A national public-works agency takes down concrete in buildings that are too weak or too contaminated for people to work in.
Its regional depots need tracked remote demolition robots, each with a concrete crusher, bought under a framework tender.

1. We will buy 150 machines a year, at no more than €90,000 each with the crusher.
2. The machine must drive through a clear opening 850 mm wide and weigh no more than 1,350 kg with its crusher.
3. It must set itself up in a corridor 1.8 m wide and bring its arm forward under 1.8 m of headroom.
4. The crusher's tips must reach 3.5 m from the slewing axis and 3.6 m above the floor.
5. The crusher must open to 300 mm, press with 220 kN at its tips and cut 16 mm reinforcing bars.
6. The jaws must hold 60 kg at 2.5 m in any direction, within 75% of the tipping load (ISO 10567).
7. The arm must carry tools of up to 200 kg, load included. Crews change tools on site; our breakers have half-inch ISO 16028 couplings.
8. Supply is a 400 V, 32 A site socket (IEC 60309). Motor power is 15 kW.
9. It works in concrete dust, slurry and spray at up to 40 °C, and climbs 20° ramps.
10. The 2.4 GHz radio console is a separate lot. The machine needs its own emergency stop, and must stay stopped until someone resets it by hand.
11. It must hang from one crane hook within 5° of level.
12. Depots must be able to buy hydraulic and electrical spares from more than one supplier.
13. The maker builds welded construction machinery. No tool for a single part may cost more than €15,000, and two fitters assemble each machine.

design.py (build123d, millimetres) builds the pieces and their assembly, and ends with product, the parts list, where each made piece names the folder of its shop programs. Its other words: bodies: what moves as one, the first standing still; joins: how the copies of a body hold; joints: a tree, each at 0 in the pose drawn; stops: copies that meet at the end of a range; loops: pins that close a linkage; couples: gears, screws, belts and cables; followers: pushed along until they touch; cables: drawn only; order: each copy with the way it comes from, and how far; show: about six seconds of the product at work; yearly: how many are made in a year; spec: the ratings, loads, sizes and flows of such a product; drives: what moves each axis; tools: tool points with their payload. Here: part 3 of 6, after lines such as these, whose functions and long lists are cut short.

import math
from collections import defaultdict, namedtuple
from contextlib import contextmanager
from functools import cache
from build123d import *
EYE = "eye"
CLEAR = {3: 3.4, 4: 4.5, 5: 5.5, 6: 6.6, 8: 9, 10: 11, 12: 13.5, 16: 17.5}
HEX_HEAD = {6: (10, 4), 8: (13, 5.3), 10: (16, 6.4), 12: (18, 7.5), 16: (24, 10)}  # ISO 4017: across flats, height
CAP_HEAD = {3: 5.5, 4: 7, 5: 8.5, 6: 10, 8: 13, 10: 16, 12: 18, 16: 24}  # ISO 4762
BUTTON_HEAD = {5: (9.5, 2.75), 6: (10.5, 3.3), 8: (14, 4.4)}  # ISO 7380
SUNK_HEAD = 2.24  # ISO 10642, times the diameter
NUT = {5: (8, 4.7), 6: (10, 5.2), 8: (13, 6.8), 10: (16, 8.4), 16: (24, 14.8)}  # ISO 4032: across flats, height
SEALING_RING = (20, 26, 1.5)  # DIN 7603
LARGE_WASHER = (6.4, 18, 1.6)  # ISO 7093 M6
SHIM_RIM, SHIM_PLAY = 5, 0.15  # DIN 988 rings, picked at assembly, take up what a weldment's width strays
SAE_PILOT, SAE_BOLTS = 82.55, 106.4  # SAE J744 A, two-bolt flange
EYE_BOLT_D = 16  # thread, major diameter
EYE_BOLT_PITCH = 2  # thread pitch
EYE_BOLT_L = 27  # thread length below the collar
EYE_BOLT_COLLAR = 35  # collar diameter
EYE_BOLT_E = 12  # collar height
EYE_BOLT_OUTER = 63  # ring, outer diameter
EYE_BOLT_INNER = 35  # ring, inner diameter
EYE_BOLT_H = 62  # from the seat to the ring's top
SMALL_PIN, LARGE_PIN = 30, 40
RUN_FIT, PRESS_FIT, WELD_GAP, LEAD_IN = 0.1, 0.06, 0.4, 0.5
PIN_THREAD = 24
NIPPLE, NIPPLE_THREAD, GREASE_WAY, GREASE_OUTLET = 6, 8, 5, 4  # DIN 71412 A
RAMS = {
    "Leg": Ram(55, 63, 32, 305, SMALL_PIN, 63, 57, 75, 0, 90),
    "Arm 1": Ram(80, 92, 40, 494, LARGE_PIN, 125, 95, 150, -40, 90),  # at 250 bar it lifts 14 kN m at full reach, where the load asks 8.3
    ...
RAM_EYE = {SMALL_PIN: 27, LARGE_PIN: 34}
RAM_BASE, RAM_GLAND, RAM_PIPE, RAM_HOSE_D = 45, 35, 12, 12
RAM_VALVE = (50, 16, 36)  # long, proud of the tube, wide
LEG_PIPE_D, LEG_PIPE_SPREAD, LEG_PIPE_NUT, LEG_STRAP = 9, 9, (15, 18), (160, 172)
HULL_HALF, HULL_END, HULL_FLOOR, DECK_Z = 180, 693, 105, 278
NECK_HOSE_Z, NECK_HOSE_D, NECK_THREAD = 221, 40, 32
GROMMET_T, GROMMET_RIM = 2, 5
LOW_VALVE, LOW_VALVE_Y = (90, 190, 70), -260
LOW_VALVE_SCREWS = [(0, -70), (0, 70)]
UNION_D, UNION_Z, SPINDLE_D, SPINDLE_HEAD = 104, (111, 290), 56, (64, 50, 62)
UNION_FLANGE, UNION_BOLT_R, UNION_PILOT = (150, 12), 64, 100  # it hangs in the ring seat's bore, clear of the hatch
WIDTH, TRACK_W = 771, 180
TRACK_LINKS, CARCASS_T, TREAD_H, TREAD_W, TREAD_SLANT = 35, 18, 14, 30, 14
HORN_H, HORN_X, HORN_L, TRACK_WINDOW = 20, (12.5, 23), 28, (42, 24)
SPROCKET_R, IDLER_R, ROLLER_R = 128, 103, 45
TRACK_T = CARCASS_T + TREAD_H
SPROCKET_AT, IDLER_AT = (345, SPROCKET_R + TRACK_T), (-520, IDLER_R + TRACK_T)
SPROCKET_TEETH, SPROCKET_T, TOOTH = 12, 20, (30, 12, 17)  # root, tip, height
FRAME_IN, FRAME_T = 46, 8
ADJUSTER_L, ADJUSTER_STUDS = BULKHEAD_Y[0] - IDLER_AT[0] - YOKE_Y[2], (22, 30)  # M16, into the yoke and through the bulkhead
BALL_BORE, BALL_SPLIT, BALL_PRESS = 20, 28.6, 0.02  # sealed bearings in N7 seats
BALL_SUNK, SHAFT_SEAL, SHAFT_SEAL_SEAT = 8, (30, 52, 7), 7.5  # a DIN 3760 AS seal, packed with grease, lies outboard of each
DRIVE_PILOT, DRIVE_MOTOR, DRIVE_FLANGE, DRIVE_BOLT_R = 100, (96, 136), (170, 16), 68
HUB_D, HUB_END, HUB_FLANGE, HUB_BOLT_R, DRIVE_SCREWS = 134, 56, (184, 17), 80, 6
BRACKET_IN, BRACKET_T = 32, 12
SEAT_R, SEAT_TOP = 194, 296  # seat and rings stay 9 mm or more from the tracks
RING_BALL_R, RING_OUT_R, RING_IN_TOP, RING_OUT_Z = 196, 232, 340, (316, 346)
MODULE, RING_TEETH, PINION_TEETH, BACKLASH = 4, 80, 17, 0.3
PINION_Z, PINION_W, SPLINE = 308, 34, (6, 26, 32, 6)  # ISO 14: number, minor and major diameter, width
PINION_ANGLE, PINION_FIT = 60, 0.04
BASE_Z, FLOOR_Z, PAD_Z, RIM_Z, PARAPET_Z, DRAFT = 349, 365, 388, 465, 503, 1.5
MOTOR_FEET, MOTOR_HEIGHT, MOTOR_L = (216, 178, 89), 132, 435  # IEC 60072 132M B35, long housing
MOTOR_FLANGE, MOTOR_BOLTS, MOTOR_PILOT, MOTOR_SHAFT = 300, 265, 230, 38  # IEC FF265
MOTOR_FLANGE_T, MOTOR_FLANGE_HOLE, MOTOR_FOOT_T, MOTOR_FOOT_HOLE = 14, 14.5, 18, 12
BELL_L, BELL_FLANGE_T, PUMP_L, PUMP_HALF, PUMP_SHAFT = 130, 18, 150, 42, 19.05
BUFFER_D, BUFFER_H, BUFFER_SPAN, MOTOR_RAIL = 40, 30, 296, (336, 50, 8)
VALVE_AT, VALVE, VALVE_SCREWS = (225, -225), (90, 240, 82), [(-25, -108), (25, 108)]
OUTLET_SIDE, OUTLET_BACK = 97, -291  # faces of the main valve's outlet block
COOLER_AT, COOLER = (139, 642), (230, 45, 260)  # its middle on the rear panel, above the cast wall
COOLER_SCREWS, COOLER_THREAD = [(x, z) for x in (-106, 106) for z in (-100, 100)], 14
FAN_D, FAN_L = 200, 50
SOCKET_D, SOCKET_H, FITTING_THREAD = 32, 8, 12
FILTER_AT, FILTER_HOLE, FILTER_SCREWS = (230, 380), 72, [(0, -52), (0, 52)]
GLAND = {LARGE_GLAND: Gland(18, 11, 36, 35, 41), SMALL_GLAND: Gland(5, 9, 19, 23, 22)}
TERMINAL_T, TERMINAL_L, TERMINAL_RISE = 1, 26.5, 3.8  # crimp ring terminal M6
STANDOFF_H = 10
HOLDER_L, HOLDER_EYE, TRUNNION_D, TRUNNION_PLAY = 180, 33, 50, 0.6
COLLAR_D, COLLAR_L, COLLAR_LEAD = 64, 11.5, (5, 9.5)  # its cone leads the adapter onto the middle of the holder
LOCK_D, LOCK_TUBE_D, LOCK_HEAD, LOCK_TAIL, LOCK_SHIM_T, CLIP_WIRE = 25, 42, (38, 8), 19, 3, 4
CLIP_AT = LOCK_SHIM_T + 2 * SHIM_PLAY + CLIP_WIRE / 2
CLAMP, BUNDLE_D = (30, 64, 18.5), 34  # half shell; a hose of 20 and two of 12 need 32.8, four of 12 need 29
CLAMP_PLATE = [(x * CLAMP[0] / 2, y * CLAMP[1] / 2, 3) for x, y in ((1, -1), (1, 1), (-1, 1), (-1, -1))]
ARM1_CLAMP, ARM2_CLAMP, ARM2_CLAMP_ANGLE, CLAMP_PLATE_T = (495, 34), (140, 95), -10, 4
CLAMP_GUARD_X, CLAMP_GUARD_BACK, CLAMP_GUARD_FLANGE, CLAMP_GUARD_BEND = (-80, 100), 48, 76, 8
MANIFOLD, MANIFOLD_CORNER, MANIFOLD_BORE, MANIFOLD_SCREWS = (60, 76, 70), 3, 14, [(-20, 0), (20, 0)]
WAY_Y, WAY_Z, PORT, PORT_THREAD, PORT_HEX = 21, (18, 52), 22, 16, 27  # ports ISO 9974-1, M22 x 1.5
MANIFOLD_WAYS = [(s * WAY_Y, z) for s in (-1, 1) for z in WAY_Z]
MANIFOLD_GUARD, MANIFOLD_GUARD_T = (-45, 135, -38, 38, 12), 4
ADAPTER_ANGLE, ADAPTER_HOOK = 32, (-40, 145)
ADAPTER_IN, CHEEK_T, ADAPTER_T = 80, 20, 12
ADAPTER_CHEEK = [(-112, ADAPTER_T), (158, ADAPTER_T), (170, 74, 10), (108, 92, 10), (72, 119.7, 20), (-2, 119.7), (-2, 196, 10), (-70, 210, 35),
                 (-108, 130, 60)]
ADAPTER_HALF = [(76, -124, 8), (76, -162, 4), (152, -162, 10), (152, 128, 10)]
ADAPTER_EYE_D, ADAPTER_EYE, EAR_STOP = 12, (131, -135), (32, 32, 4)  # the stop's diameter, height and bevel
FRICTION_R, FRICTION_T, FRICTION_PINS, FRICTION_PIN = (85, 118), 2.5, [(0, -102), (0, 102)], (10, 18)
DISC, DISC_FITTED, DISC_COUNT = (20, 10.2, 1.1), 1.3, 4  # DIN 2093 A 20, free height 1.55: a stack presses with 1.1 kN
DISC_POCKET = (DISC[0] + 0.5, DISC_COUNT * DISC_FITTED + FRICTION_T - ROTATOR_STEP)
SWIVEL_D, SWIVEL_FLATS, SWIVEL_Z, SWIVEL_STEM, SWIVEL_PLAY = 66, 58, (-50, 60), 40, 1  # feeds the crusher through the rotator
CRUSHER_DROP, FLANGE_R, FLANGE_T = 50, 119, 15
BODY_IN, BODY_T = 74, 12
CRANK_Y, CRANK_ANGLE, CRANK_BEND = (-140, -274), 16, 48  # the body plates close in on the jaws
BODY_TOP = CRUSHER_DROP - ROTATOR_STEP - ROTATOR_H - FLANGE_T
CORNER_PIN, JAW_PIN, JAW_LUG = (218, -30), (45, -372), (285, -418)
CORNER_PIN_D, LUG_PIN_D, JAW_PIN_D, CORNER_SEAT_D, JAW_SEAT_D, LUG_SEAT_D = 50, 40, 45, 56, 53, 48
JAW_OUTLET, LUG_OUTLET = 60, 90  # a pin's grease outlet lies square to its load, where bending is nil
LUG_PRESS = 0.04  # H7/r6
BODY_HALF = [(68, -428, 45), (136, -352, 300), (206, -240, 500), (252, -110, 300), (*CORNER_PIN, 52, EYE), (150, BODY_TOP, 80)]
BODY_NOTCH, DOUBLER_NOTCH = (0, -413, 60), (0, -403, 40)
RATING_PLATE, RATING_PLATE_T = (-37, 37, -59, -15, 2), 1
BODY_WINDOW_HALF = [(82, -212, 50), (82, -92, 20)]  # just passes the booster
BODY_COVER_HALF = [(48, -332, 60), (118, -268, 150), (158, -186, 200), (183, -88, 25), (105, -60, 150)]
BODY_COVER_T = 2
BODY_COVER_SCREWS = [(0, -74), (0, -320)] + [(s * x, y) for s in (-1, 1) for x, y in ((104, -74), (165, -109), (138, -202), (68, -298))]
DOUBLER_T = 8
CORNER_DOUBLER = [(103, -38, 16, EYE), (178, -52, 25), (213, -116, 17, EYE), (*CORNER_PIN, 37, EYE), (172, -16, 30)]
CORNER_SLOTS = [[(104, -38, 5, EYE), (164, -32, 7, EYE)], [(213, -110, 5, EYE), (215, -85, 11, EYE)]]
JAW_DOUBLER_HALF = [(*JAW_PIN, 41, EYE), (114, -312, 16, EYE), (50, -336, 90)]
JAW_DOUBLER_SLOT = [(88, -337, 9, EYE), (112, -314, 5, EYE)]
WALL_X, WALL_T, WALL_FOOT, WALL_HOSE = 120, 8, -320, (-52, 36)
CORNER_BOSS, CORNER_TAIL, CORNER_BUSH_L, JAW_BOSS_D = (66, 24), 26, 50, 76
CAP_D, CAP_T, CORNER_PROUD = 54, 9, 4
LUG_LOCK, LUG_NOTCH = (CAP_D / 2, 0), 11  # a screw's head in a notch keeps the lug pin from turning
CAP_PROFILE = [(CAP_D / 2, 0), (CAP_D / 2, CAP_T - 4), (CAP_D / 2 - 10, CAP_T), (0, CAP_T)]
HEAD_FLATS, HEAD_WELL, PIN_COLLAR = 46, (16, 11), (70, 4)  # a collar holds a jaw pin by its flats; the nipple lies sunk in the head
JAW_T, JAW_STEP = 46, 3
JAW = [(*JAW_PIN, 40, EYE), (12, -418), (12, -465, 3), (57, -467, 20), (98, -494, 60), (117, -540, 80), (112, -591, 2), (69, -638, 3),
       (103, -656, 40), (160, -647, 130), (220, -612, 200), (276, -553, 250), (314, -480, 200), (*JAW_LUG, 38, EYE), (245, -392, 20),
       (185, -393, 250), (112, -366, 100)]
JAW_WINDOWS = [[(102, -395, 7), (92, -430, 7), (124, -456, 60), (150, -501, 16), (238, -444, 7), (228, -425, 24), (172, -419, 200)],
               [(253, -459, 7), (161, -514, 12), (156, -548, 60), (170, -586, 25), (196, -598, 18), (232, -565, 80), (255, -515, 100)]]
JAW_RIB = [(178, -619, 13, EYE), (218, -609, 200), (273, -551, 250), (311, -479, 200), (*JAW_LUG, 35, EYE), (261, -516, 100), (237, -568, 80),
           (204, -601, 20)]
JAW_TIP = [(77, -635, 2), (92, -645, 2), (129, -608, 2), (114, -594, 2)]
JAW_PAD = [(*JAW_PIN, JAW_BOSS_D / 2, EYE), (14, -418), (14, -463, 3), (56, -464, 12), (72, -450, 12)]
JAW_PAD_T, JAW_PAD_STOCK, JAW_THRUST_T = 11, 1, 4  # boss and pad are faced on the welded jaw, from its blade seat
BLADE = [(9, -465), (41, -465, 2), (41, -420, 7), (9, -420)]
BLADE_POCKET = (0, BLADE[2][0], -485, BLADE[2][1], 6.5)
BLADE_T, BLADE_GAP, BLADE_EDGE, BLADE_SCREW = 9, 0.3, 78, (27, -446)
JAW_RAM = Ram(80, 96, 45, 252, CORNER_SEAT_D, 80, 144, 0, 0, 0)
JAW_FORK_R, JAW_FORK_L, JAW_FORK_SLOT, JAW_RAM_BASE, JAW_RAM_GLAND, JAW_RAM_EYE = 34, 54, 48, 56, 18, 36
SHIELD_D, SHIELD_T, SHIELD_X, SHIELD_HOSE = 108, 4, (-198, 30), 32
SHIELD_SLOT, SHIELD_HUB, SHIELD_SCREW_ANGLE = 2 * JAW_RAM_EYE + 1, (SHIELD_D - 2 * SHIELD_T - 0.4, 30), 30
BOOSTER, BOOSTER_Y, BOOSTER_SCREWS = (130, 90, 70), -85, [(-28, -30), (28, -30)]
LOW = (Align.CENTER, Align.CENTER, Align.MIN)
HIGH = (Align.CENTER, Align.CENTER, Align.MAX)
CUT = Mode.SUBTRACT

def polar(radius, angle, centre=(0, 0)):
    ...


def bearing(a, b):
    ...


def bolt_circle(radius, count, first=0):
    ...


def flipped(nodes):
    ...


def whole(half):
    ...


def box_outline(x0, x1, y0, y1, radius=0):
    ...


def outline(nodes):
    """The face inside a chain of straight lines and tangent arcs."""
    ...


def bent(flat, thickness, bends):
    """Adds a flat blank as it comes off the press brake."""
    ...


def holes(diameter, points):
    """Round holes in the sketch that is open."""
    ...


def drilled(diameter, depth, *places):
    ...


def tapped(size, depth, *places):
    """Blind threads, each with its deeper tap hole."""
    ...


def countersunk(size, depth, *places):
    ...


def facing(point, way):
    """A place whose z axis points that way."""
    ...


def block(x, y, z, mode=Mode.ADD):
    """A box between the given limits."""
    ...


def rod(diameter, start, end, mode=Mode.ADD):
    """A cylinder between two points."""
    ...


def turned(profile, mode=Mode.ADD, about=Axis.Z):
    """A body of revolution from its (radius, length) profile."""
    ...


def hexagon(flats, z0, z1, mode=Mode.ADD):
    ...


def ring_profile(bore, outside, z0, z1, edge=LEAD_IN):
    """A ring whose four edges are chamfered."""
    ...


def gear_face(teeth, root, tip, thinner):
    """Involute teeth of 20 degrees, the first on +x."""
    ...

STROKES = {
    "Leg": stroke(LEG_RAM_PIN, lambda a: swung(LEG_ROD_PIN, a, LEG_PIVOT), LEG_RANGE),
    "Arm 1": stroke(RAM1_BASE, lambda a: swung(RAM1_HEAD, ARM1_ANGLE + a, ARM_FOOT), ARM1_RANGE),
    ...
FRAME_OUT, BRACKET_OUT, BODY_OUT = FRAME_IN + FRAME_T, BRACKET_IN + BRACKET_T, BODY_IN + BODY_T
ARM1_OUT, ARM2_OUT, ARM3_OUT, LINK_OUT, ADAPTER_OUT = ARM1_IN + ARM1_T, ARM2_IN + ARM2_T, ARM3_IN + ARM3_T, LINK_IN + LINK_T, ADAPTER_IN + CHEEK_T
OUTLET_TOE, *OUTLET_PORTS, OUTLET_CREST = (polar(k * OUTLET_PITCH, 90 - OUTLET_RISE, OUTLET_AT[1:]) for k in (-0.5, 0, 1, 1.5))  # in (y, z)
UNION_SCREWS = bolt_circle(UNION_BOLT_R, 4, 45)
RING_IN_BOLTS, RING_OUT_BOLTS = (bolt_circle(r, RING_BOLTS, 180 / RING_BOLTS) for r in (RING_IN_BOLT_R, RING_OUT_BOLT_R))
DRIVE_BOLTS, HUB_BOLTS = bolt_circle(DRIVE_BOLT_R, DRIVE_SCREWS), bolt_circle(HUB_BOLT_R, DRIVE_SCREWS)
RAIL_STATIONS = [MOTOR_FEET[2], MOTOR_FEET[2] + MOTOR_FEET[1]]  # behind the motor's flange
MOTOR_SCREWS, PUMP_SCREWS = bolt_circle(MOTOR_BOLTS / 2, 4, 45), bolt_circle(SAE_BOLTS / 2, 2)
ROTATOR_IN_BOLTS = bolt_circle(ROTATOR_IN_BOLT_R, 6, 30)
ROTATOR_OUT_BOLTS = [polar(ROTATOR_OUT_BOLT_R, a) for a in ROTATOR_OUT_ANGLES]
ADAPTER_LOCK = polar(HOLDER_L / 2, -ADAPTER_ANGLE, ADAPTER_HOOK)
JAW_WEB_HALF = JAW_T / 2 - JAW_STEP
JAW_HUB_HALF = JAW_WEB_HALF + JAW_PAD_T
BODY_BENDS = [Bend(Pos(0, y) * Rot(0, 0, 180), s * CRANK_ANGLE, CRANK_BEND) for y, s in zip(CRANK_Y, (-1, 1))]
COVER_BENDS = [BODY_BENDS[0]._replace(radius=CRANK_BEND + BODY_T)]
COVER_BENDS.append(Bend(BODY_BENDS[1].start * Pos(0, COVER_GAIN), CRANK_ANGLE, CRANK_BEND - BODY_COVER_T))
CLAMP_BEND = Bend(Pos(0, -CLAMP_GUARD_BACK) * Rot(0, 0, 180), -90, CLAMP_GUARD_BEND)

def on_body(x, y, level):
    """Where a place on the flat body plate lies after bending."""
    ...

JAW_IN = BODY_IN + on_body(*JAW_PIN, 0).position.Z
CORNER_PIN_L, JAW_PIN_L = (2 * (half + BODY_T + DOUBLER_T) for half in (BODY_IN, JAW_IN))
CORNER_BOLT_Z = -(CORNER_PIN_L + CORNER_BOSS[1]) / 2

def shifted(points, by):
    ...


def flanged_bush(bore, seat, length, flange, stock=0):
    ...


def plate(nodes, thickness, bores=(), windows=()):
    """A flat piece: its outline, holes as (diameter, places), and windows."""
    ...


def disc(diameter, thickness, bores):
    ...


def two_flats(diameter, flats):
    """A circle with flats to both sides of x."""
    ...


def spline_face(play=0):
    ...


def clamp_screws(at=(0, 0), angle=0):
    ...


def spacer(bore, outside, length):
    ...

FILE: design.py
def lead_cone(bore, outside):
    """The start of a boss's profile, up to the small end of its cone."""
    r, (drop, length) = outside / 2, COLLAR_LEAD
    return [(bore / 2, 1), (bore / 2 + 1, 0), (r - 1, 0), (r, 1), (r, COLLAR_L - length), (r - drop, COLLAR_L)]


def make_trunnion():
    bore, seat, length = SMALL_PIN / 2, TRUNNION_D / 2, ADAPTER_OUT - LINK_OUT
    with BuildPart() as trunnion:
        turned([*lead_cone(SMALL_PIN, COLLAR_D), (seat, COLLAR_L), (seat, length - 1), (seat - 1, length), (bore + 1, length), (bore, length - 1)])
    return trunnion.part


def make_lock_boss():
    with BuildPart() as boss:
        turned([*lead_cone(LOCK_D, LOCK_TUBE_D), (LOCK_D / 2 + 1, COLLAR_L), (LOCK_D / 2, COLLAR_L - 1)])
    return boss.part


def make_lock_pin():
    r, (head, height), length = LOCK_D / 2 - 0.15, LOCK_HEAD, 2 * ADAPTER_OUT + LOCK_TAIL
    with BuildPart() as pin:
        turned([(0, -length), (r - 2, -length), (r, 5 - length), (r, 0), (head / 2, 0), (head / 2, height - 1), (head / 2 - 1, height), (0, height)])
        rod(CLIP_WIRE + 0.2, *((x, 0, -2 * ADAPTER_OUT - CLIP_AT) for x in (-LOCK_D, LOCK_D)), CUT)
    return pin.part


def clamp_face():
    with BuildSketch(mode=Mode.PRIVATE) as face:
        add(outline(box_outline(-CLAMP[1] / 2, CLAMP[1] / 2, -CLAMP[2], 0, 2)))
        holes(BUNDLE_D, [(0, 0)])
    return face.face()


def make_hose_clamp():
    """One of four half shells that are stacked round the two finished bundles."""
    with BuildPart() as clamp:
        extrude(clamp_face(), CLAMP[0] / 2, both=True)
        drilled(CLEAR[6], CLAMP[2], *(facing((y, 0, 0), (0, 1, 0)) for _, y in clamp_screws()))
    return clamp.part


def make_clamp_plate():
    """Its screws are sunk, so that the clamp dips into the hood's slot."""
    with BuildPart() as cover:
        extrude(outline(CLAMP_PLATE), CLAMP_PLATE_T)
        countersunk(6, CLAMP_PLATE_T, *((*p, CLAMP_PLATE_T) for p in clamp_screws()))
    return cover.part


def clamp_guard_blank():
    (low, high), knee, edge = CLAMP_GUARD_X, -CLAMP[1] / 2, -CLAMP_GUARD_BACK - CLAMP_GUARD_FLANGE
    with BuildPart() as blank:
        bent(outline([(low, edge, 10), (high, edge, 10), (high, knee, 6), *CLAMP_PLATE[1:3], (low, knee, 6)]), CLAMP_PLATE_T, [CLAMP_BEND])
    return blank.part


def make_clamp_guard():
    """The clamp plate of arm 2, which widens and turns in behind the hoses."""
    blank = clamp_guard_blank()
    with BuildPart() as guard:
        add(blank)
        countersunk(6, CLAMP_PLATE_T, *((*p, CLAMP_PLATE_T) for p in clamp_screws()))
    return guard.part


def manifold_port(end, y, z):
    return Location(Plane((end * MANIFOLD[0] / 2, y, z), x_dir=(0, 1, 0), z_dir=(end, 0, 0)))


def make_manifold():
    """Bulkhead block: four oil ways run through it along the arm; 52 l/min flow in one at 5.6 m/s."""
    length, _, height = MANIFOLD
    with BuildPart() as manifold:
        Box(*MANIFOLD, align=LOW)
        fillet(manifold.edges().filter_by(Axis.Z), MANIFOLD_CORNER)
        drilled(CLEAR[6], height, *((*p, height) for p in MANIFOLD_SCREWS))
        drilled(MANIFOLD_BORE, length, *(facing((length / 2, *p), (1, 0, 0)) for p in MANIFOLD_WAYS))
        tapped(PORT, PORT_THREAD, *(manifold_port(s, *p) for s in (-1, 1) for p in MANIFOLD_WAYS))
    return manifold.part

def make_manifold_guard():
    return plate(box_outline(*MANIFOLD_GUARD), MANIFOLD_GUARD_T, [(CLEAR[6], MANIFOLD_SCREWS)])


# ======== Crusher
def swivel_face(play=SWIVEL_PLAY):
    return Rot(0, 0, 90) * two_flats(SWIVEL_D + play, SWIVEL_FLATS + play)


def make_adapter_plate():
    """Its middle opening holds the swivel by its flats."""
    blank = plate(whole(ADAPTER_HALF), ADAPTER_T,
                  [(CLEAR[16], ROTATOR_IN_BOLTS), (FRICTION_PIN[0], FRICTION_PINS), (ADAPTER_EYE_D, whole([ADAPTER_EYE]))])
    with BuildPart() as base:
        add(blank)
        extrude(swivel_face(), ADAPTER_T, mode=CUT)
        drilled(*DISC_POCKET, *(facing((*p, 0), (0, 0, -1)) for p in FRICTION_PINS))
    return base.part


def make_adapter_cheek():
    """Hooks over the holder's rear trunnion and swings up round the front one."""
    with BuildPart() as cheek:
        with BuildSketch():
            add(outline(ADAPTER_CHEEK))
            add(outline([(*p, (TRUNNION_D + TRUNNION_PLAY) / 2, EYE) for p in (ADAPTER_HOOK, polar(70, 0, ADAPTER_HOOK))]), mode=CUT)
            SlotArc(Edge.make_three_point_arc(*(polar(HOLDER_L, a - ADAPTER_ANGLE, ADAPTER_HOOK) for a in (0, 12, 24))), TRUNNION_D + TRUNNION_PLAY,
                    mode=CUT)
            holes(LOCK_D, [ADAPTER_LOCK])
        extrude(amount=CHEEK_T)
    return cheek.part


def make_ear_stop():
    """Its spigot sits in the hole of the adapter's ear."""
    (diameter, height, bevel), spigot, end = EAR_STOP, (ADAPTER_EYE_D - WELD_GAP) / 2, 2 - ADAPTER_T
    with BuildPart() as stop:
        turned([(0, end), (spigot - 1, end), (spigot, end + 1), (spigot, 0), (diameter / 2, 0), (diameter / 2, height - bevel),
                (diameter / 2 - bevel, height), (0, height)])
    return stop.part


def make_friction_ring():
    """Two pins keep it from turning, and the disc springs round them press it on the rotator's outer ring: it slips at about 40 N m."""
    return disc(2 * FRICTION_R[1], FRICTION_T, [(2 * FRICTION_R[0], [(0, 0)]), (FRICTION_PIN[0] + 0.3, FRICTION_PINS)])


def make_body_flange():
    with BuildPart() as flange:
        with BuildSketch():
            Circle(FLANGE_R)
            holes(110, [(0, 0)])
            holes(CLEAR[10], ROTATOR_OUT_BOLTS)
        extrude(amount=FLANGE_T)
    return flange.part


def body_plate(flat, bores):
    """Wear plate, which yields at 1100 MPa or more: with the doubler, a jaw pin's 586 kN bear on it at 325."""
    with BuildPart() as body:
        bent(flat, BODY_T, BODY_BENDS)
        drilled(CORNER_PIN_D, BODY_T, *((*p, BODY_T) for p in whole([CORNER_PIN])))
        drilled(JAW_PIN_D, BODY_IN, *((*p, 0) for p in whole([JAW_PIN])))
        for diameter, places in bores:
            drilled(diameter, BODY_T, *(on_body(*p, BODY_T) for p in places))
    return body.part


def make_body_front():
    return body_plate(outline([BODY_NOTCH, *whole(BODY_HALF)]) - outline(whole(BODY_WINDOW_HALF)), [(6, BODY_COVER_SCREWS)])


def make_body_rear():
    return body_plate(outline([BODY_NOTCH, *whole(BODY_HALF)]), [(CLEAR[8], shifted(BOOSTER_SCREWS, (0, BOOSTER_Y)))])


def make_body_wall():
    knee = CRANK_Y[0] - CRANK_BEND * math.tan(math.radians(CRANK_ANGLE / 2))
    ankle = knee - (BODY_IN - JAW_IN) / math.tan(math.radians(CRANK_ANGLE))
    half = [(JAW_IN, on_body(0, WALL_FOOT, 0).position.Y), (JAW_IN, ankle, CRANK_BEND + BODY_T), (BODY_IN, knee, CRANK_BEND), (BODY_IN, BODY_TOP)]
    return plate(whole(half), WALL_T, [(WALL_HOSE[1], [(0, WALL_HOSE[0])])])


def make_body_cover():
    with BuildPart() as cover:
        bent(outline(whole(BODY_COVER_HALF)), BODY_COVER_T, COVER_BENDS)
        drilled(CLEAR[6], BODY_COVER_T, *(Pos(0, 0, -BODY_T) * on_body(*p, BODY_T + BODY_COVER_T) for p in BODY_COVER_SCREWS))
    return cover.part


def make_rating_plate():
    return plate(box_outline(*RATING_PLATE), RATING_PLATE_T)


def make_corner_doubler():
    return plate(CORNER_DOUBLER, DOUBLER_T, [(CORNER_PIN_D, [CORNER_PIN])], CORNER_SLOTS)


def make_jaw_doubler():
    return plate([DOUBLER_NOTCH, *whole(JAW_DOUBLER_HALF)], DOUBLER_T, [(JAW_PIN_D, whole([JAW_PIN]))],
                 [JAW_DOUBLER_SLOT, flipped(JAW_DOUBLER_SLOT)])


def make_corner_boss():
    """On the rear doubler; its cross bolt keeps the corner pin from sliding and turning."""
    blank, (outside, length) = spacer(CORNER_PIN_D, *CORNER_BOSS), CORNER_BOSS
    with BuildPart() as boss:
        add(blank)
        drilled(CLEAR[8], outside, facing((outside / 2, 0, length / 2), (1, 0, 0)))
    return boss.part


def make_jaw_boss():
    return disc(JAW_BOSS_D, JAW_PAD_T, [(JAW_SEAT_D, [(0, 0)])])


def make_jaw_pad():
    """Widens the jaw's hub and backs its blade."""
    blank = plate(JAW_PAD, JAW_PAD_T, [(JAW_SEAT_D, [JAW_PIN])])
    with BuildPart() as backing:
        add(blank)
        countersunk(6, JAW_PAD_T, facing((*BLADE_SCREW, 0), (0, 0, -1)))
    return backing.part


def make_pin_collar():
    with BuildPart() as collar:
        Cylinder(PIN_COLLAR[0] / 2, PIN_COLLAR[1], align=LOW)
        extrude(two_flats(CAP_D + 1, HEAD_FLATS + 0.6), PIN_COLLAR[1], mode=CUT)
    return collar.part


def make_jaw():
    with BuildPart() as jaw:
        with BuildSketch():
            add(outline(JAW))
            for window in JAW_WINDOWS:
                add(outline(window), mode=CUT)
            holes(JAW_SEAT_D, [JAW_PIN])
            holes(LUG_SEAT_D, [JAW_LUG])
            holes(CLEAR[6], [BLADE_SCREW])
        extrude(amount=JAW_WEB_HALF, both=True)
        extrude(Plane.XY.offset(-BLADE_GAP - BLADE_T) * outline(box_outline(*BLADE_POCKET)), JAW_T, mode=CUT)
    return jaw.part


def make_jaw_rib():
    return plate(JAW_RIB, JAW_STEP, [(LUG_SEAT_D, [JAW_LUG])])


def make_jaw_tip():
    return plate(JAW_TIP, JAW_STEP)


def make_blade():
    """Rebar cutter, its shear face on z = 0; the cut presses it against the back and the floor of its seat."""
    with BuildPart() as blade:
        extrude(outline(BLADE), -BLADE_T)
        edge, relief = BLADE[0][0], BLADE_T / math.tan(math.radians(BLADE_EDGE))
        extrude(Plane.XZ * outline([(edge, 0), (edge, -BLADE_T), (edge + relief, -BLADE_T)]), 500, mode=CUT)
        drilled(6, BLADE_T, (*BLADE_SCREW, 0))
    return blade.part


def make_jaw_bush(stock=0):
    """Case-hardened and ground, greased through the pin: a pair takes 460 kN at 150 MPa."""
    return flanged_bush(JAW_PIN_D, JAW_SEAT_D, JAW_HUB_HALF - 1.5, JAW_THRUST_T, stock)


def make_lug_bush(stock=0):
    """Case-hardened and ground, greased through the pin: it takes 320 kN at 180 MPa."""
    with BuildPart() as bush:
        turned(ring_profile(LUG_PIN_D - 2 * stock, LUG_SEAT_D + LUG_PRESS + 2 * stock, -JAW_T / 2, JAW_T / 2, LEAD_IN + stock))
    return bush.part


def make_corner_bush(stock=0):
    """Case-hardened and ground; the room between a pair holds grease, and they take 320 kN at 64 MPa."""
    with BuildPart() as bush:
        turned(ring_profile(CORNER_PIN_D - 2 * stock, CORNER_SEAT_D + LUG_PRESS + 2 * stock, -CORNER_BUSH_L, 0, LEAD_IN + stock))
    return bush.part


def greased_pin(diameter, length, outlet):
    """Grease goes from the nipple in its head down the middle, and out to the bushes."""
    r, end, (well, sunk) = (diameter - RUN_FIT) / 2, length / 2, HEAD_WELL
    with BuildPart() as pin:
        turned([(0, -end), (r - 1, -end), (r, 2 - end), (r, end), *shifted(CAP_PROFILE, (0, end))])
        tapped(10, PIN_THREAD, facing((0, 0, -end), (0, 0, -1)))
        for bore, depth in ((well, sunk), (NIPPLE, sunk + NIPPLE_THREAD)):
            drilled(bore, depth, (0, 0, end + CAP_T))
        turned([(0, -GREASE_OUTLET - 0.3 * GREASE_WAY), (GREASE_WAY / 2, -GREASE_OUTLET), (GREASE_WAY / 2, end), (0, end)], CUT)
        rod(GREASE_OUTLET, (0, 0, 0), polar(diameter, outlet), CUT)
    return pin.part


def jaw_pin(outlet):
    blank = greased_pin(JAW_PIN_D, JAW_PIN_L, outlet)
    with BuildPart() as pin:
        add(blank)
        for s in (-1, 1):
            block((-CAP_D, CAP_D), (s * HEAD_FLATS / 2, s * CAP_D), (JAW_PIN_L / 2, JAW_PIN_L), CUT)
    return pin.part


def make_jaw_pin():
    return jaw_pin(JAW_OUTLET)


def make_right_jaw_pin():
    return jaw_pin(180 - JAW_OUTLET)


def make_lug_pin():
    blank = greased_pin(LUG_PIN_D, JAW_RAM.base_w, LUG_OUTLET)
    with BuildPart() as pin:
        add(blank)
        drilled(LUG_NOTCH, CAP_T, (*LUG_LOCK, JAW_RAM.base_w / 2 + CAP_T))
    return pin.part


def make_corner_pin():
    """The rod's eye fills the room between the body plates, so that 322 kN bend the pin with 630 MPa at most."""
    r, head, tail = (CORNER_PIN_D - RUN_FIT) / 2, CORNER_PIN_L / 2 + CORNER_PROUD, -CORNER_PIN_L / 2 - CORNER_TAIL
    with BuildPart() as pin:
        turned([(0, tail), (r - 1, tail), (r, tail + 2), (r, head - 1), (r - 1, head), (0, head)])
        drilled(CLEAR[8], CORNER_PIN_D, facing((CORNER_PIN_D / 2, 0, CORNER_BOLT_Z), (1, 0, 0)))
    return pin.part


def make_pin_cap():
    with BuildPart() as cap:
        turned([(0, 0), *CAP_PROFILE])
        countersunk(10, CAP_T, (0, 0, CAP_T))
    return cap.part


def shield_screws(diameter):
    return [Rot(SHIELD_SCREW_ANGLE + turn, 0, 0) * facing((0, diameter / 2, 0), (0, 1, 0)) for turn in (0, 180)]


def shield_slot():
    return [(x, 0, SHIELD_SLOT / 2, EYE) for x in (0, SHIELD_X[1] + 1)]


def make_rod_shield():
    """Covers the jaw cylinder's rod: it slides over the barrel, straddles the rod's eye and is screwed to its hub."""
    with BuildPart() as shield:
        rod(SHIELD_D, (SHIELD_X[0], 0, 0), (SHIELD_X[1], 0, 0))
        rod(SHIELD_D - 2 * SHIELD_T, (SHIELD_X[0], 0, 0), (SHIELD_X[1], 0, 0), CUT)
        extrude(outline(shield_slot()), SHIELD_D, both=True, mode=CUT)
        rod(SHIELD_HOSE, (0, 0, 0), (0, SHIELD_D, 0), CUT)
        drilled(CLEAR[6], 2 * SHIELD_T, *shield_screws(SHIELD_D))
    return shield.part


# ======== Standard parts
def make_bolt(size, length):
    flats, height = HEX_HEAD[size]
    with BuildPart() as bolt:
        Cylinder(size / 2, length, align=HIGH)
        hexagon(flats, 0, height)
    return bolt.part


def make_cap_screw(size, length):
    with BuildPart() as screw:
        Cylinder(size / 2, length, align=HIGH)
        Cylinder(CAP_HEAD[size] / 2, size, align=LOW)
        hexagon(0.8 * size, size / 2, size, CUT)
    return screw.part


def make_button_screw(size, length):
    head, height = BUTTON_HEAD[size]
    with BuildPart() as screw:
        turned([(0, -length), (size / 2, -length), (size / 2, 0), (head / 2, 0), (head / 2, height, 0.75 * height), (0, height)])
        hexagon(0.6 * size, height / 3, height, CUT)
    return screw.part


def make_sunk_screw(size, length):
    head = SUNK_HEAD * size / 2
    with BuildPart() as screw:
        turned([(0, -length), (size / 2, -length), (size / 2, size / 2 - head), (head, 0), (0, 0)])
        hexagon(0.6 * size, -0.4 * size, 0, CUT)
    return screw.part


def flat_ring(bore, outside, thickness):
    with BuildPart() as ring:
        turned(box_outline(bore / 2, outside / 2, 0, thickness))
    return ring.part


def make_large_washer():
    return flat_ring(*LARGE_WASHER)


def make_sealing_ring():
    return flat_ring(*SEALING_RING)


def make_shims(bore, thickness):
    return flat_ring(bore, bore + 2 * SHIM_RIM, thickness)


def make_disc_spring():
    """As it is pressed in its stack."""
    outside, bore, thickness = DISC
    with BuildPart() as spring:
        turned([(outside / 2, 0), (outside / 2, thickness), (bore / 2, DISC_FITTED), (bore / 2, DISC_FITTED - thickness)])
    return spring.part


def make_nut(size):
    flats, height = NUT[size]
    with BuildPart() as nut:
        hexagon(flats, 0, height)
        drilled(size, height, (0, 0, height))
    return nut.part


def make_lock_nut(size):
    flats, height = NUT[size]
    with BuildPart() as nut:
        hexagon(flats, 0, height)
        Cylinder(0.7 * size, height + 0.3 * size, align=LOW)
        Cylinder(size / 2, 2 * height, align=LOW, mode=CUT)
    return nut.part


def make_dome_nut(size):
    flats, _ = NUT[size]
    with BuildPart() as nut:
        hexagon(flats, 0, 0.8 * size)
        turned([(0, 0), (flats / 2 - 0.2, 0), (flats / 2 - 0.2, 2 * size, flats / 2 - 0.4), (0, 2 * size)])
        Cylinder(size / 2, 1.2 * size, align=LOW, mode=CUT)
    return nut.part


def make_eye_bolt_bolt():
    wire = (EYE_BOLT_OUTER - EYE_BOLT_INNER) / 2
    middle = EYE_BOLT_H - EYE_BOLT_OUTER / 2
    with BuildPart() as bolt:
        Cylinder(EYE_BOLT_D / 2, EYE_BOLT_L, align=(Align.CENTER, Align.CENTER, Align.MAX))
        chamfer(bolt.faces().sort_by(Axis.Z)[0].edges(), EYE_BOLT_PITCH * 0.6)
        # the collar rises as a cone into the ring
        Cylinder(EYE_BOLT_COLLAR / 2, 0.45 * EYE_BOLT_E, align=(Align.CENTER, Align.CENTER, Align.MIN))
        with Locations((0, 0, 0.45 * EYE_BOLT_E)):
            Cone(0.49 * EYE_BOLT_COLLAR, 0.28 * wire, 0.55 * EYE_BOLT_E, align=(Align.CENTER, Align.CENTER, Align.MIN))
        with Locations(Location((0, 0, middle), (90, 0, 0))):
            Torus(EYE_BOLT_OUTER / 2 - wire / 2, wire / 2)
    return bolt.part


def make_dowel(diameter, length):
    r = diameter / 2
    with BuildPart() as dowel:
        Cylinder(r, length, align=LOW)
        chamfer(dowel.edges().filter_by(GeomType.CIRCLE), r / 5)
    return dowel.part


def make_bearing_inner_ring(width):
    with BuildPart() as ring:
        turned(ring_profile(BALL_BORE, BALL_SPLIT, 0, width, 0.3))
    return ring.part


def make_bearing_outer_ring(outside, width):
    with BuildPart() as ring:
        turned(ring_profile(BALL_SPLIT + 0.6, outside, 0, width, 0.3))
    return ring.part


def make_shaft_seal():
    """Its rubber case presses into the seat, and its two lips on the sleeve."""
    lip, case, width = SHAFT_SEAL[0] / 2 - 0.2, SHAFT_SEAL[1] / 2 + 0.1, SHAFT_SEAL[2]
    with BuildPart() as seal:
        turned([(case, 0), (case, width), (lip, width), (lip + 1.2, width - 2.5), (lip, 2), (lip + 1.2, 0.5), (lip + 3, 0.5), (lip + 3, width - 2),
                (case - 2, width - 2), (case - 2, 0)])
    return seal.part


def make_grease_nipple():
    with BuildPart() as nipple:
        turned([(0, -5.5), (NIPPLE / 2, -5.5), (NIPPLE / 2, 3), (2, 5.5), (3.25, 7.5), (2, 10), (0, 10)])
        hexagon(7, 0, 3)
    return nipple.part


def make_spring_clip():
    """Its straight leg lies along z, through the lock pin; the other leg springs over the pin."""
    hug = LOCK_D / 2 - 0.15 + CLIP_WIRE / 2
    with BuildPart() as clip:
        with BuildLine(Plane.XZ):
            Line((0, -40), (0, 26))
            ThreePointArc((0, 26), (5, 31), (10, 26))
            bow = CenterArc((0, 0), hug, 50, -100)
            Spline((10, 26), (6.5, 17), bow @ 0, tangents=[(0, -1), (0, -1), bow % 0])
            JernArc(bow @ 1, bow % 1, 8, 90)
        with BuildSketch(Plane.XY.offset(-40)):
            Circle(CLIP_WIRE / 2)
        sweep()
    return clip.part


def make_standoff():
    with BuildPart() as standoff:
        hexagon(5.5, 0, STANDOFF_H)
        Cylinder(1.5, 6, align=HIGH)
        drilled(3, 7, (0, 0, STANDOFF_H))
    return standoff.part


def make_buffer():
    with BuildPart() as buffer:
        Cylinder(BUFFER_D / 2, BUFFER_H, align=LOW)
        Cylinder(4, 23, align=HIGH)
        drilled(8, 10, (0, 0, BUFFER_H))
    return buffer.part


def make_hose_grommet():
    """Lines the hole where the leg hoses come through the bracket."""
    r = NECK_HOSE_D / 2
    with BuildPart() as grommet:
        turned([(r - GROMMET_T, -BRACKET_T), (r + 0.3, -BRACKET_T), (r + 0.3, 0), (r + GROMMET_RIM, 0), (r + GROMMET_RIM, GROMMET_T),
                (r - GROMMET_T, GROMMET_T, 1.5)])
    return grommet.part


def make_gland(size):
    gland = GLAND[size]
    with BuildPart() as body:
        turned([(0, -gland.thread), (size / 2, -gland.thread), (size / 2, 0), (gland.flats / 2 - 0.2, 0),
                (gland.flats / 2 - 0.2, gland.height, size / 5), (0, gland.height)])
        hexagon(gland.flats, 0, size / 4)
        drilled(gland.cable, gland.height + gland.thread, (0, 0, gland.height))
    return body.part


def panel_nut(thread, flats):
    with BuildPart() as nut:
        hexagon(flats, 0, 6)
        drilled(thread, 6, (0, 0, 6))
    return nut.part


def make_gland_nut(size):
    return panel_nut(size, GLAND[size].nut)


def make_earth_terminal():
    with BuildPart() as terminal:
        extrude(outline([(0, 0, 6, EYE), (14, -2.8), (14, 2.8)]), TERMINAL_T)
        rod(2 * TERMINAL_RISE - 0.4, (12.2, 0, TERMINAL_RISE), (TERMINAL_L, 0, TERMINAL_RISE))
        drilled(6.4, TERMINAL_T, (0, 0, TERMINAL_T))
    return terminal.part


# ======== Bought units
def eye_nipple(ram):
    """The grease nipple that lies sunk in a cylinder's eye."""
    seat = Rot(0, 0, ram.nipple) * facing((RAM_EYE[ram.pin] - 6, 0, 0), (1, 0, 0))
    drilled(HEAD_WELL[0], 10, seat * Pos(0, 0, 10))
    add(seat * make_grease_nipple())


def make_barrel(name):
    """Cylinder barrel along x from its pin, with the load-holding valve and the pipe to its other end."""
    ram = RAMS[name]
    r, eye, (long, proud, wide) = ram.tube / 2, RAM_EYE[ram.pin], RAM_VALVE
    with BuildPart() as fittings:
        block((ram.valve_at - long / 2, ram.valve_at + long / 2), (r - 5, r + proud), (-wide / 2, wide / 2))
        port = ram.length - RAM_GLAND if ram.valve_at < ram.length / 2 else RAM_BASE + 20
        rod(20, (port, r - 3, 0), (port, r + proud, 0))
        if name == "Leg":  # twin pipes with union nuts, and a strap
            for z in (-LEG_PIPE_SPREAD, LEG_PIPE_SPREAD):
                rod(LEG_PIPE_D, (ram.valve_at, r + 8, z), (port, r + 8, z))
                extrude(Plane.YZ.offset(ram.valve_at + long / 2 + 3) * Pos(r + 8, z) * outline(bolt_circle(LEG_PIPE_NUT[0] / math.sqrt(3), 6)),
                        LEG_PIPE_NUT[1])
            rod(ram.tube + 4, (LEG_STRAP[0], 0, 0), (LEG_STRAP[1], 0, 0))
            block(LEG_STRAP, (r - 5, r + proud - 2), (2 - wide / 2, wide / 2 - 2))
        else:
            rod(RAM_PIPE, (ram.valve_at, r + 8, 0), (port, r + 8, 0))
    with BuildPart() as barrel:
        turned([(0, 10), (eye - 6, 10), (r, RAM_BASE - 5), (r, ram.length - 14), (r - 1, ram.length - 13), (r, ram.length - 12),
                (r, ram.length - 3), (r - 3, ram.length), (0, ram.length)], about=Axis.X)
        Cylinder(eye, ram.base_w)
        add(fittings.part.rotate(Axis.X, ram.valve_side))
        rod(ram.bore, (RAM_BASE, 0, 0), (ram.length - RAM_GLAND, 0, 0), CUT)
        rod(ram.rod + 0.1, (RAM_BASE, 0, 0), (ram.length, 0, 0), CUT)
        Cylinder(ram.pin / 2 + 0.02, ram.base_w, mode=CUT)
        eye_nipple(ram)
    return barrel.part


def piston_rod(ram, span, base, gland, eye, play=0.04):
    """Rod and piston along -x from the rod's pin."""
    closed, opened = span
    tail, piston = base - closed, ram.length - gland - base - (opened - closed)
    with BuildPart() as part:
        rod(ram.bore - 0.1, (tail, 0, 0), (tail + piston, 0, 0))
        rod(ram.rod, (tail, 0, 0), (0, 0, 0))
        Cylinder(eye, ram.head_w)
        Cylinder((ram.pin + play) / 2, ram.head_w, mode=CUT)
    return part.part


def make_rod(name):
    blank = piston_rod(RAMS[name], STROKES[name], RAM_BASE, RAM_GLAND, RAM_EYE[RAMS[name].pin])
    with BuildPart() as part:
        add(blank)
        eye_nipple(RAMS[name])
    return part.part


def make_jaw_barrel():
    """Its forked foot straddles the jaw's lug; the oil comes through the rod."""
    ram, r = JAW_RAM, JAW_RAM.tube / 2
    with BuildPart() as barrel:
        extrude(outline([(0, 0, JAW_FORK_R, EYE), (JAW_FORK_L - 10, -JAW_FORK_R), (JAW_FORK_L - 10, JAW_FORK_R)]), ram.base_w / 2, both=True)
        rod(ram.tube - 1, (-JAW_FORK_R, 0, 0), (JAW_FORK_L, 0, 0), Mode.INTERSECT)
        turned([(0, JAW_FORK_L - 16), (r - 10, JAW_FORK_L - 16), (r, JAW_FORK_L - 4, 10), (r, ram.length - 2), (r - 2, ram.length), (0, ram.length)],
               about=Axis.X)
        block((-r, JAW_FORK_SLOT), (-r, r), (-JAW_T / 2 - 0.5, JAW_T / 2 + 0.5), CUT)
        rod(ram.bore, (JAW_RAM_BASE, 0, 0), (ram.length - JAW_RAM_GLAND, 0, 0), CUT)
        rod(ram.rod + 0.1, (JAW_RAM_BASE, 0, 0), (ram.length, 0, 0), CUT)
        Cylinder(LUG_PIN_D / 2, ram.base_w, mode=CUT)
        tapped(6, 12, (*LUG_LOCK, ram.base_w / 2))
        for turn in (-75, -105):  # plugs of the oil ways in its foot
            with Locations(Rot(turn, 0, 0) * Pos(JAW_FORK_L + 2, 0, r - 4)):
                Cylinder(5, 5, align=LOW)
            extrude(Rot(turn, 0, 0) * Pos(JAW_FORK_L + 2, 0, r - 2) * outline(bolt_circle(2.9, 6)), 3, mode=CUT)
    return barrel.part


def make_jaw_rod():
    """Its eye seats two bushes; a hub across it has the ports, and carries the shield."""
    blank, (hub, length) = piston_rod(JAW_RAM, STROKES["Jaw"], JAW_RAM_BASE, JAW_RAM_GLAND, JAW_RAM_EYE, play=0), SHIELD_HUB
    with BuildPart() as part:
        add(blank)
        rod(hub, (-length / 2, 0, 0), (length / 2, 0, 0))
        Cylinder(CORNER_SEAT_D / 2, JAW_RAM.head_w, mode=CUT)
        rod(NIPPLE, (0, 0, 0), (hub, 0, 0), CUT)
        tapped(6, 10, *shield_screws(hub))
    return part.part


def track_station(links):
    """A place on the track's inner face, so many links from the back of the sprocket: x outward, y along."""
    span = math.dist(SPROCKET_AT, IDLER_AT)
    lean = math.degrees(math.asin((SPROCKET_R - IDLER_R) / span))
    top, run = bearing(SPROCKET_AT, IDLER_AT) % 360 + lean - 90, span * math.cos(math.radians(lean))
    wraps = [(SPROCKET_AT, SPROCKET_R, 0, top, run), (IDLER_AT, IDLER_R, top, 270, run), (SPROCKET_AT, SPROCKET_R, 270, 360, 0)]
    arcs = [math.radians(end - start) * (r + CARCASS_T / 2) for _, r, start, end, _ in wraps]
    left = links * (sum(arcs) + 2 * run) / TRACK_LINKS
    for (centre, r, start, end, straight), arc in zip(wraps, arcs):
        if left <= arc + straight:
            angle = start + (end - start) * min(left / arc, 1)
            return Pos(*centre) * Rot(0, 0, angle) * Pos(r, max(left - arc, 0))
        left -= arc + straight

def make_track():
    band = lambda out: outline([(*IDLER_AT, IDLER_R + out, EYE), (*SPROCKET_AT, SPROCKET_R + out, EYE)])
    half, inner = TRACK_W / 2, TRACK_WINDOW[1] / 2 + 1
    tread = outline([(CARCASS_T - 4, -TREAD_W / 2 - 5), (TRACK_T + 1, -TREAD_W / 2), (TRACK_T + 1, TREAD_W / 2), (CARCASS_T - 4, TREAD_W / 2 + 5)])
    slant = (half - inner) * math.tan(math.radians(TREAD_SLANT))
    bars = [Solid.extrude(Pos(0, -slant / 2, s * inner) * tread, (0, slant, s * (half - inner))) for s in (1, -1)]
    horn = outline([(3, -HORN_L / 2), (3, HORN_L / 2), (-HORN_H, HORN_L / 4), (-HORN_H, -HORN_L / 4)])
    horns = [Solid.extrude(Pos(0, 0, s * HORN_X[0]) * horn, (0, 0, s * (HORN_X[1] - HORN_X[0]))) for s in (1, -1)]
    with BuildPart() as track:
        extrude(band(CARCASS_T) - band(0), half, both=True)
        add([track_station(k + shift) * bar for k in range(TRACK_LINKS) for bar, shift in zip(bars, (0.25, 0.75))])
        extrude(band(TRACK_T), TRACK_W, both=True, mode=Mode.INTERSECT)
        add([track_station(k + 0.5) * h for k in range(TRACK_LINKS) for h in horns])
        with Locations(*(track_station(k) for k in range(TRACK_LINKS))):
            Box(2 * CARCASS_T + 4, *TRACK_WINDOW, mode=CUT)
    return track.part


def make_track_adjuster():
    """From the yoke to the bulkhead: rod, caged recoil spring, ram and grease cylinder. The valve stands out along x."""
    nose, tail = ADJUSTER_STUDS
    steps = [(16, -nose), (24, 0), (60, 72), (58, 80), (60, 192), (35, 200), (46, 232), (16, ADJUSTER_L), (0, ADJUSTER_L + tail)]
    valve = ADJUSTER_L - 45
    with BuildPart() as adjuster:
        for (diameter, start), (_, end) in zip(steps, steps[1:]):
            rod(diameter, (0, 0, start), (0, 0, end))
        rod(12, (0, 0, valve), (50, 0, valve))
        add(facing((50, 0, valve), (1, 0, 0)) * make_grease_nipple())
    return adjuster.part


def make_wheel_drive():
    """Motor, brake and spindle; z points outward from the track's middle."""
    flange, thickness = DRIVE_FLANGE
    inboard = -FRAME_OUT - DRIVE_MOTOR[1]
    with BuildPart() as case:
        turned([(0, inboard), (DRIVE_MOTOR[0] / 2, inboard, 5), (DRIVE_MOTOR[0] / 2, -FRAME_OUT - 2), (DRIVE_PILOT / 2, -FRAME_OUT),
                (DRIVE_PILOT / 2, -FRAME_IN),
                (flange / 2, -FRAME_IN), (flange / 2, thickness - FRAME_IN), (40, thickness - FRAME_IN), (40, 10), (50, 10), (50, 30), (0, 30)])
        drilled(10, thickness, *((*p, thickness - FRAME_IN) for p in DRIVE_BOLTS))
    return case.part


def make_wheel_hub():
    start, seat, r = DRIVE_FLANGE[1] - FRAME_IN + 1, -SPROCKET_T / 2, HUB_D / 2
    with BuildPart() as hub:
        turned([(40.05, start), (r, start), (r, seat - HUB_FLANGE[1]), (HUB_FLANGE[0] / 2, seat - HUB_FLANGE[1]), (HUB_FLANGE[0] / 2, seat),
                (r, seat),
                (r, HUB_END - 3), (r - 3, HUB_END), (r - 9, HUB_END), (r - 10, HUB_END - 2), (r - 11, HUB_END), (0, HUB_END),
                (0, 30.1), (50.05, 30.1), (50.05, 9.9), (40.05, 9.9)])
        drilled(10, HUB_FLANGE[1], *((*p, seat) for p in HUB_BOLTS))
        drilled(10, 4, *((*polar(42, a), HUB_END) for a in (170, 210)))  # oil plugs
    return hub.part


def make_slew_inner_ring():
    pitch, height = MODULE * RING_TEETH / 2, RING_IN_TOP - SEAT_TOP
    race = sum(RING_OUT_Z) / 2 - SEAT_TOP
    with BuildPart() as ring:
        turned([(0, 0), (RING_BALL_R, 0), (RING_BALL_R, race - 7), (RING_BALL_R + 7, race), (RING_BALL_R, race + 7), (RING_BALL_R, height),
                (0, height)])
        extrude(gear_face(RING_TEETH, pitch - 0.8 * MODULE, pitch + 1.25 * MODULE, -BACKLASH), height, dir=(0, 0, 1), mode=CUT)
        drilled(CLEAR[12], height, *((*p, height) for p in RING_IN_BOLTS))
        drilled(20, 14, *((*p, height) for p in RING_IN_BOLTS))
    return ring.part


def make_slew_outer_ring():
    height, r = RING_OUT_Z[1] - RING_OUT_Z[0], RING_BALL_R + 0.1
    with BuildPart() as ring:
        turned([(r, 0), (RING_OUT_R, 0), (RING_OUT_R, height), (r, height), (r, height / 2 + 7), (r + 7, height / 2), (r, height / 2 - 7)])
        drilled(12, height, *((*p, height) for p in RING_OUT_BOLTS))
    return ring.part


def sae_flange(thickness):
    extrude(outline([(-SAE_BOLTS / 2, 0, 13, EYE), (0, 0, 48, EYE), (SAE_BOLTS / 2, 0, 13, EYE), (0, 0, 48, EYE)]), thickness)
    drilled(CLEAR[10], thickness, *((*p, thickness) for p in PUMP_SCREWS))


def make_slew_motor():
    nose = PAD_Z - PINION_Z - PINION_W - 4
    with BuildPart() as motor:
        sae_flange(14)
        turned([(0, -nose), (SAE_PILOT / 2 - 1, -nose), (SAE_PILOT / 2 - 0.03, 1 - nose), (SAE_PILOT / 2 - 0.03, 0), (42, 0), (42, 170, 6), (0, 170)])
        block((-26, 26), (-52, 0), (110, 160))  # ports and cross-port relief valves
        turned([(0, -nose), (19.05, -nose), (19.05, 19.9), (30, 19.9), (30, 60.1), (0, 60.1)], CUT)
    return motor.part


def make_slew_shaft():
    end = PINION_Z - PAD_Z
    with BuildPart() as shaft:
        turned([(0, end + PINION_W), (19, end + PINION_W), (19, 20), (29.9, 20), (29.9, 60), (0, 60)])
        extrude(Pos(0, 0, end + 0.5) * spline_face(PINION_FIT), PINION_W)
        drilled(8, 20, facing((0, 0, end + 0.5), (0, 0, -1)))
    return shaft.part


def make_union_case():
    height, seat, (flange, thickness) = UNION_Z[1] - UNION_Z[0], DECK_Z - UNION_Z[0], UNION_FLANGE
    spigot, bore = (UNION_PILOT - RUN_FIT) / 2, SPINDLE_D / 2 + 0.05
    with BuildPart() as case:
        turned([(0, 0), (UNION_D / 2, 0, 4), (UNION_D / 2, seat - thickness), (flange / 2, seat - thickness), (flange / 2, seat), (spigot, seat),
                (spigot, height, 2), (bore, height), (bore, 50.1), (34, 50.1), (34, 39.9), (0, 39.9)])
        drilled(CLEAR[8], thickness, *((*p, seat) for p in UNION_SCREWS))
    return case.part


def make_union_spindle():
    head = PAD_Z - 4 - UNION_Z[0]
    with BuildPart() as spindle:
        turned([(0, 40), (33.9, 40), (33.9, 50), (SPINDLE_D / 2, 50), (SPINDLE_D / 2, head), (0, head)])
        with Locations((0, 0, head)):
            Box(*SPINDLE_HEAD, align=LOW)
    return spindle.part


def valve_sections(size, count, pitch):
    """A stack of valve sections with the joints between them."""
    Box(*size, align=LOW)
    with Locations(*((0, (k - count / 2) * pitch, size[2]) for k in range(count + 1))):
        Box(size[0], 1, 4, mode=CUT)
    return [(k - (count - 1) / 2) * pitch for k in range(count)]


def make_chassis_valve():
    with BuildPart() as valve:
        for y in valve_sections(LOW_VALVE, 6, 28):
            rod(24, (0, y, LOW_VALVE[2]), (0, y, LOW_VALVE[2] + 28))
        drilled(8, 18, *(facing((*p, 0), (0, 0, -1)) for p in LOW_VALVE_SCREWS))
    return valve.part


def make_main_valve():
    width, length, height = VALVE
    outlet = [(OUTLET_TOE[0], PAD_Z), (OUTLET_BACK, PAD_Z), (OUTLET_BACK, OUTLET_CREST[1]), OUTLET_CREST, OUTLET_TOE]
    with BuildPart() as valve:
        for y in valve_sections((width, length - 48, height), 6, 30):
            block((width / 2, width / 2 + 30), (y - 13, y + 13), (20, 70))  # coil and driver
        block((-width / 2, width / 2), (-length / 2, length / 2), (0, 10))
        extrude(Plane.YZ.offset(OUTLET_SIDE - VALVE_AT[0]) * outline(shifted(outlet, (-VALVE_AT[1], -PAD_Z))),
                VALVE_AT[0] - width / 2 - OUTLET_SIDE)  # outlet block for the arm's hoses
        drilled(CLEAR[8], 10, *((*p, 10) for p in VALVE_SCREWS))
    return valve.part


def motor_feet():
    return [(s * MOTOR_FEET[0] / 2, -MOTOR_HEIGHT, -y) for y in RAIL_STATIONS for s in (-1, 1)]


def make_motor():
    """The flange lies on z = 0, the shaft points to +z, y is up."""
    with BuildPart() as motor:
        turned([(0, -MOTOR_L), (128, -MOTOR_L, 25), (128, 85 - MOTOR_L), (110, 85 - MOTOR_L), (110, -MOTOR_FLANGE_T),
                (MOTOR_FLANGE / 2, -MOTOR_FLANGE_T), (MOTOR_FLANGE / 2, 0),
                (MOTOR_PILOT / 2, 0), (MOTOR_PILOT / 2, 4), (0, 4)])
        with BuildSketch(Plane.XY.offset(-40)):
            with PolarLocations(116, 28):
                Rectangle(20, 4)
        extrude(amount=125 - MOTOR_L)
        for s in (-1, 1):
            block((s * 60, s * 124), (-MOTOR_HEIGHT, MOTOR_FOOT_T - MOTOR_HEIGHT), (-292, -64))
            block((s * 60, s * 80), (-MOTOR_HEIGHT, -70), (-292, -64))
        block((-55, 55), (95, 185), (-170, -60))  # terminal box
        turned([(0, -260.1), (66, -260.1), (66, -59.9), (20.05, -59.9), (20.05, 4), (0, 4)], CUT)
        drilled(MOTOR_FLANGE_HOLE, MOTOR_FLANGE_T, *((*p, 0) for p in MOTOR_SCREWS))
        drilled(MOTOR_FOOT_HOLE, MOTOR_FOOT_T, *(facing(p, (0, -1, 0)) for p in motor_feet()))
    return motor.part


def make_motor_rotor():
    end = (MOTOR_SHAFT + 0.02) / 2  # k6
    with BuildPart() as rotor:
        turned([(0, -260), (65.5, -260), (65.5, -60), (20, -60), (20, 20), (end, 20), (end, 80), (0, 80)])
        block((0, 22), (-5, 5), (25, 75))
    return rotor.part


def make_coupling():
    with BuildPart() as coupling:
        turned([(MOTOR_SHAFT / 2, 20), (33, 20), (33, 60), (40, 60), (40, 100), (28, 100), (28, BELL_L - 10), (PUMP_SHAFT / 2, BELL_L - 10),
                (PUMP_SHAFT / 2, 84), (MOTOR_SHAFT / 2, 84)])
        block((0, 22.3), (-5, 5), (20, 84), CUT)
        block((0, 11.8), (-2.4, 2.4), (84, BELL_L), CUT)
    return coupling.part


def make_bell_housing():
    with BuildPart() as bell:
        turned([(MOTOR_PILOT / 2 + 0.03, 0), (MOTOR_FLANGE / 2, 0), (MOTOR_FLANGE / 2, BELL_FLANGE_T), (112, BELL_FLANGE_T), (70, BELL_L),
                (SAE_PILOT / 2, BELL_L), (SAE_PILOT / 2, BELL_L - 20), (68, BELL_L - 20), (106, 5), (MOTOR_PILOT / 2 + 0.03, 5)])
        drilled(12, BELL_FLANGE_T, *((*p, BELL_FLANGE_T) for p in MOTOR_SCREWS))
        drilled(10, 20, *((*p, BELL_L) for p in PUMP_SCREWS))
    return bell.part


def make_pump():
    with BuildPart() as pump:
        sae_flange(14)
        Cylinder(SAE_PILOT / 2 - 0.03, 6, align=HIGH)
        extrude(Plane.XY.offset(14) * outline(box_outline(-PUMP_HALF, PUMP_HALF, -62, 56, 18)), PUMP_L - 14)
        block((-10, 34), (56, 84), (70, PUMP_L - 10))  # load-sensing control
        turned([(0, -6), (12.55, -6), (12.55, 29.9), (33, 29.9), (33, 110.1), (0, 110.1)], CUT)
    return pump.part


def make_pump_shaft():
    with BuildPart() as shaft:
        turned([(0, -42), (PUMP_SHAFT / 2, -42), (PUMP_SHAFT / 2, -10), (12.5, -10), (12.5, 30), (32.5, 30), (32.5, 110), (0, 110)])
        block((0, 11.5), (-2.4, 2.4), (-40, -14))
    return shaft.part


def make_cooler():
    """Oil cooler with its fan's shroud, guard and motor; the fan lies toward -y, and its frame lies on the rear panel."""
    width, depth, height = COOLER
    face = -depth / 2
    with BuildPart() as cooler:
        Box(*COOLER)
        with Locations(*((0, depth / 2, z) for z in range(18 - height // 2, height // 2 - 10, 14))):
            Box(width - 40, 12, 7, mode=CUT)
        rod(FAN_D + 16, (0, face, 0), (0, face - FAN_L, 0))
        rod(FAN_D + 6, (0, face, 0), (0, face - FAN_L, 0), CUT)
        with BuildSketch(Plane((0, face - FAN_L, 0), z_dir=(0, 1, 0))):
            for radius in range(FAN_D // 2 - 4, 40, -10):
                Circle(radius)
                Circle(radius - 3, mode=CUT)
            for angle in (0, 60, 120):
                Rectangle(FAN_D + 10, 4, angle)
        extrude(amount=3)
        rod(70, (0, face - FAN_L + 12, 0), (0, face - FAN_L - 12, 0))
        rod(10, (0, face - FAN_L, 0), (0, face - 4, 0))
        rod(16, (0, face - 7.9, 0), (0, face - 4, 0))
        drilled(8, COOLER_THREAD, *(facing((x, depth / 2, z), (0, 1, 0)) for x, z in COOLER_SCREWS))
    return cooler.part


def make_fan():
    with BuildPart() as fan:
        Cylinder(32, 28)
        with PolarLocations(FAN_D / 4 + 13, 7):
            Box(FAN_D / 2 - 30, 36, 2, rotation=(35, 0, 0))
        Cylinder(5.05, 28, mode=CUT)
    return fan.part


def make_return_filter():
    with BuildPart() as unit:
        extrude(outline([(*FILTER_SCREWS[0], 12, EYE), (0, 0, 44, EYE), (*FILTER_SCREWS[1], 12, EYE), (0, 0, 44, EYE)]), 10)
        turned([(0, -220), (FILTER_HOLE / 2 - 1, -220, 10), (FILTER_HOLE / 2 - 1, 0), (41, 0), (41, 52, 8), (0, 52)])
        hexagon(24, 52, 60)
        drilled(CLEAR[8], 10, *((*p, 10) for p in FILTER_SCREWS))
    return unit.part


def tank_fitting(top, stem=0):
    """Screws into a weld socket: thread, hexagon and what stands on it."""
    with BuildPart() as fitting:
        Cylinder(10, FITTING_THREAD, align=HIGH)
        hexagon(27, 0, 6)
        if top:
            rod(top[0], (0, 0, 6), (0, 0, top[1]))
        if stem:
            Cylinder(6, stem, align=HIGH)
    return fitting.part


def make_breather():
    return tank_fitting((46, 40))


def make_level_switch():
    return tank_fitting((20, 24), 200)


def make_sight_glass():
    return tank_fitting(None)


def make_drain_stud():
    fitting = tank_fitting((18, 14))
    with BuildPart() as stud:
        add(fitting)
        drilled(10, 14 + FITTING_THREAD, (0, 0, 14))
    return stud.part


def make_plug(size):
    with BuildPart() as plug:
        Cylinder(size / 2, FITTING_THREAD, align=HIGH)
        Cylinder(size / 2 + 2.5, 4, align=LOW)
        hexagon(10, -3.5, 4, CUT)
    return plug.part
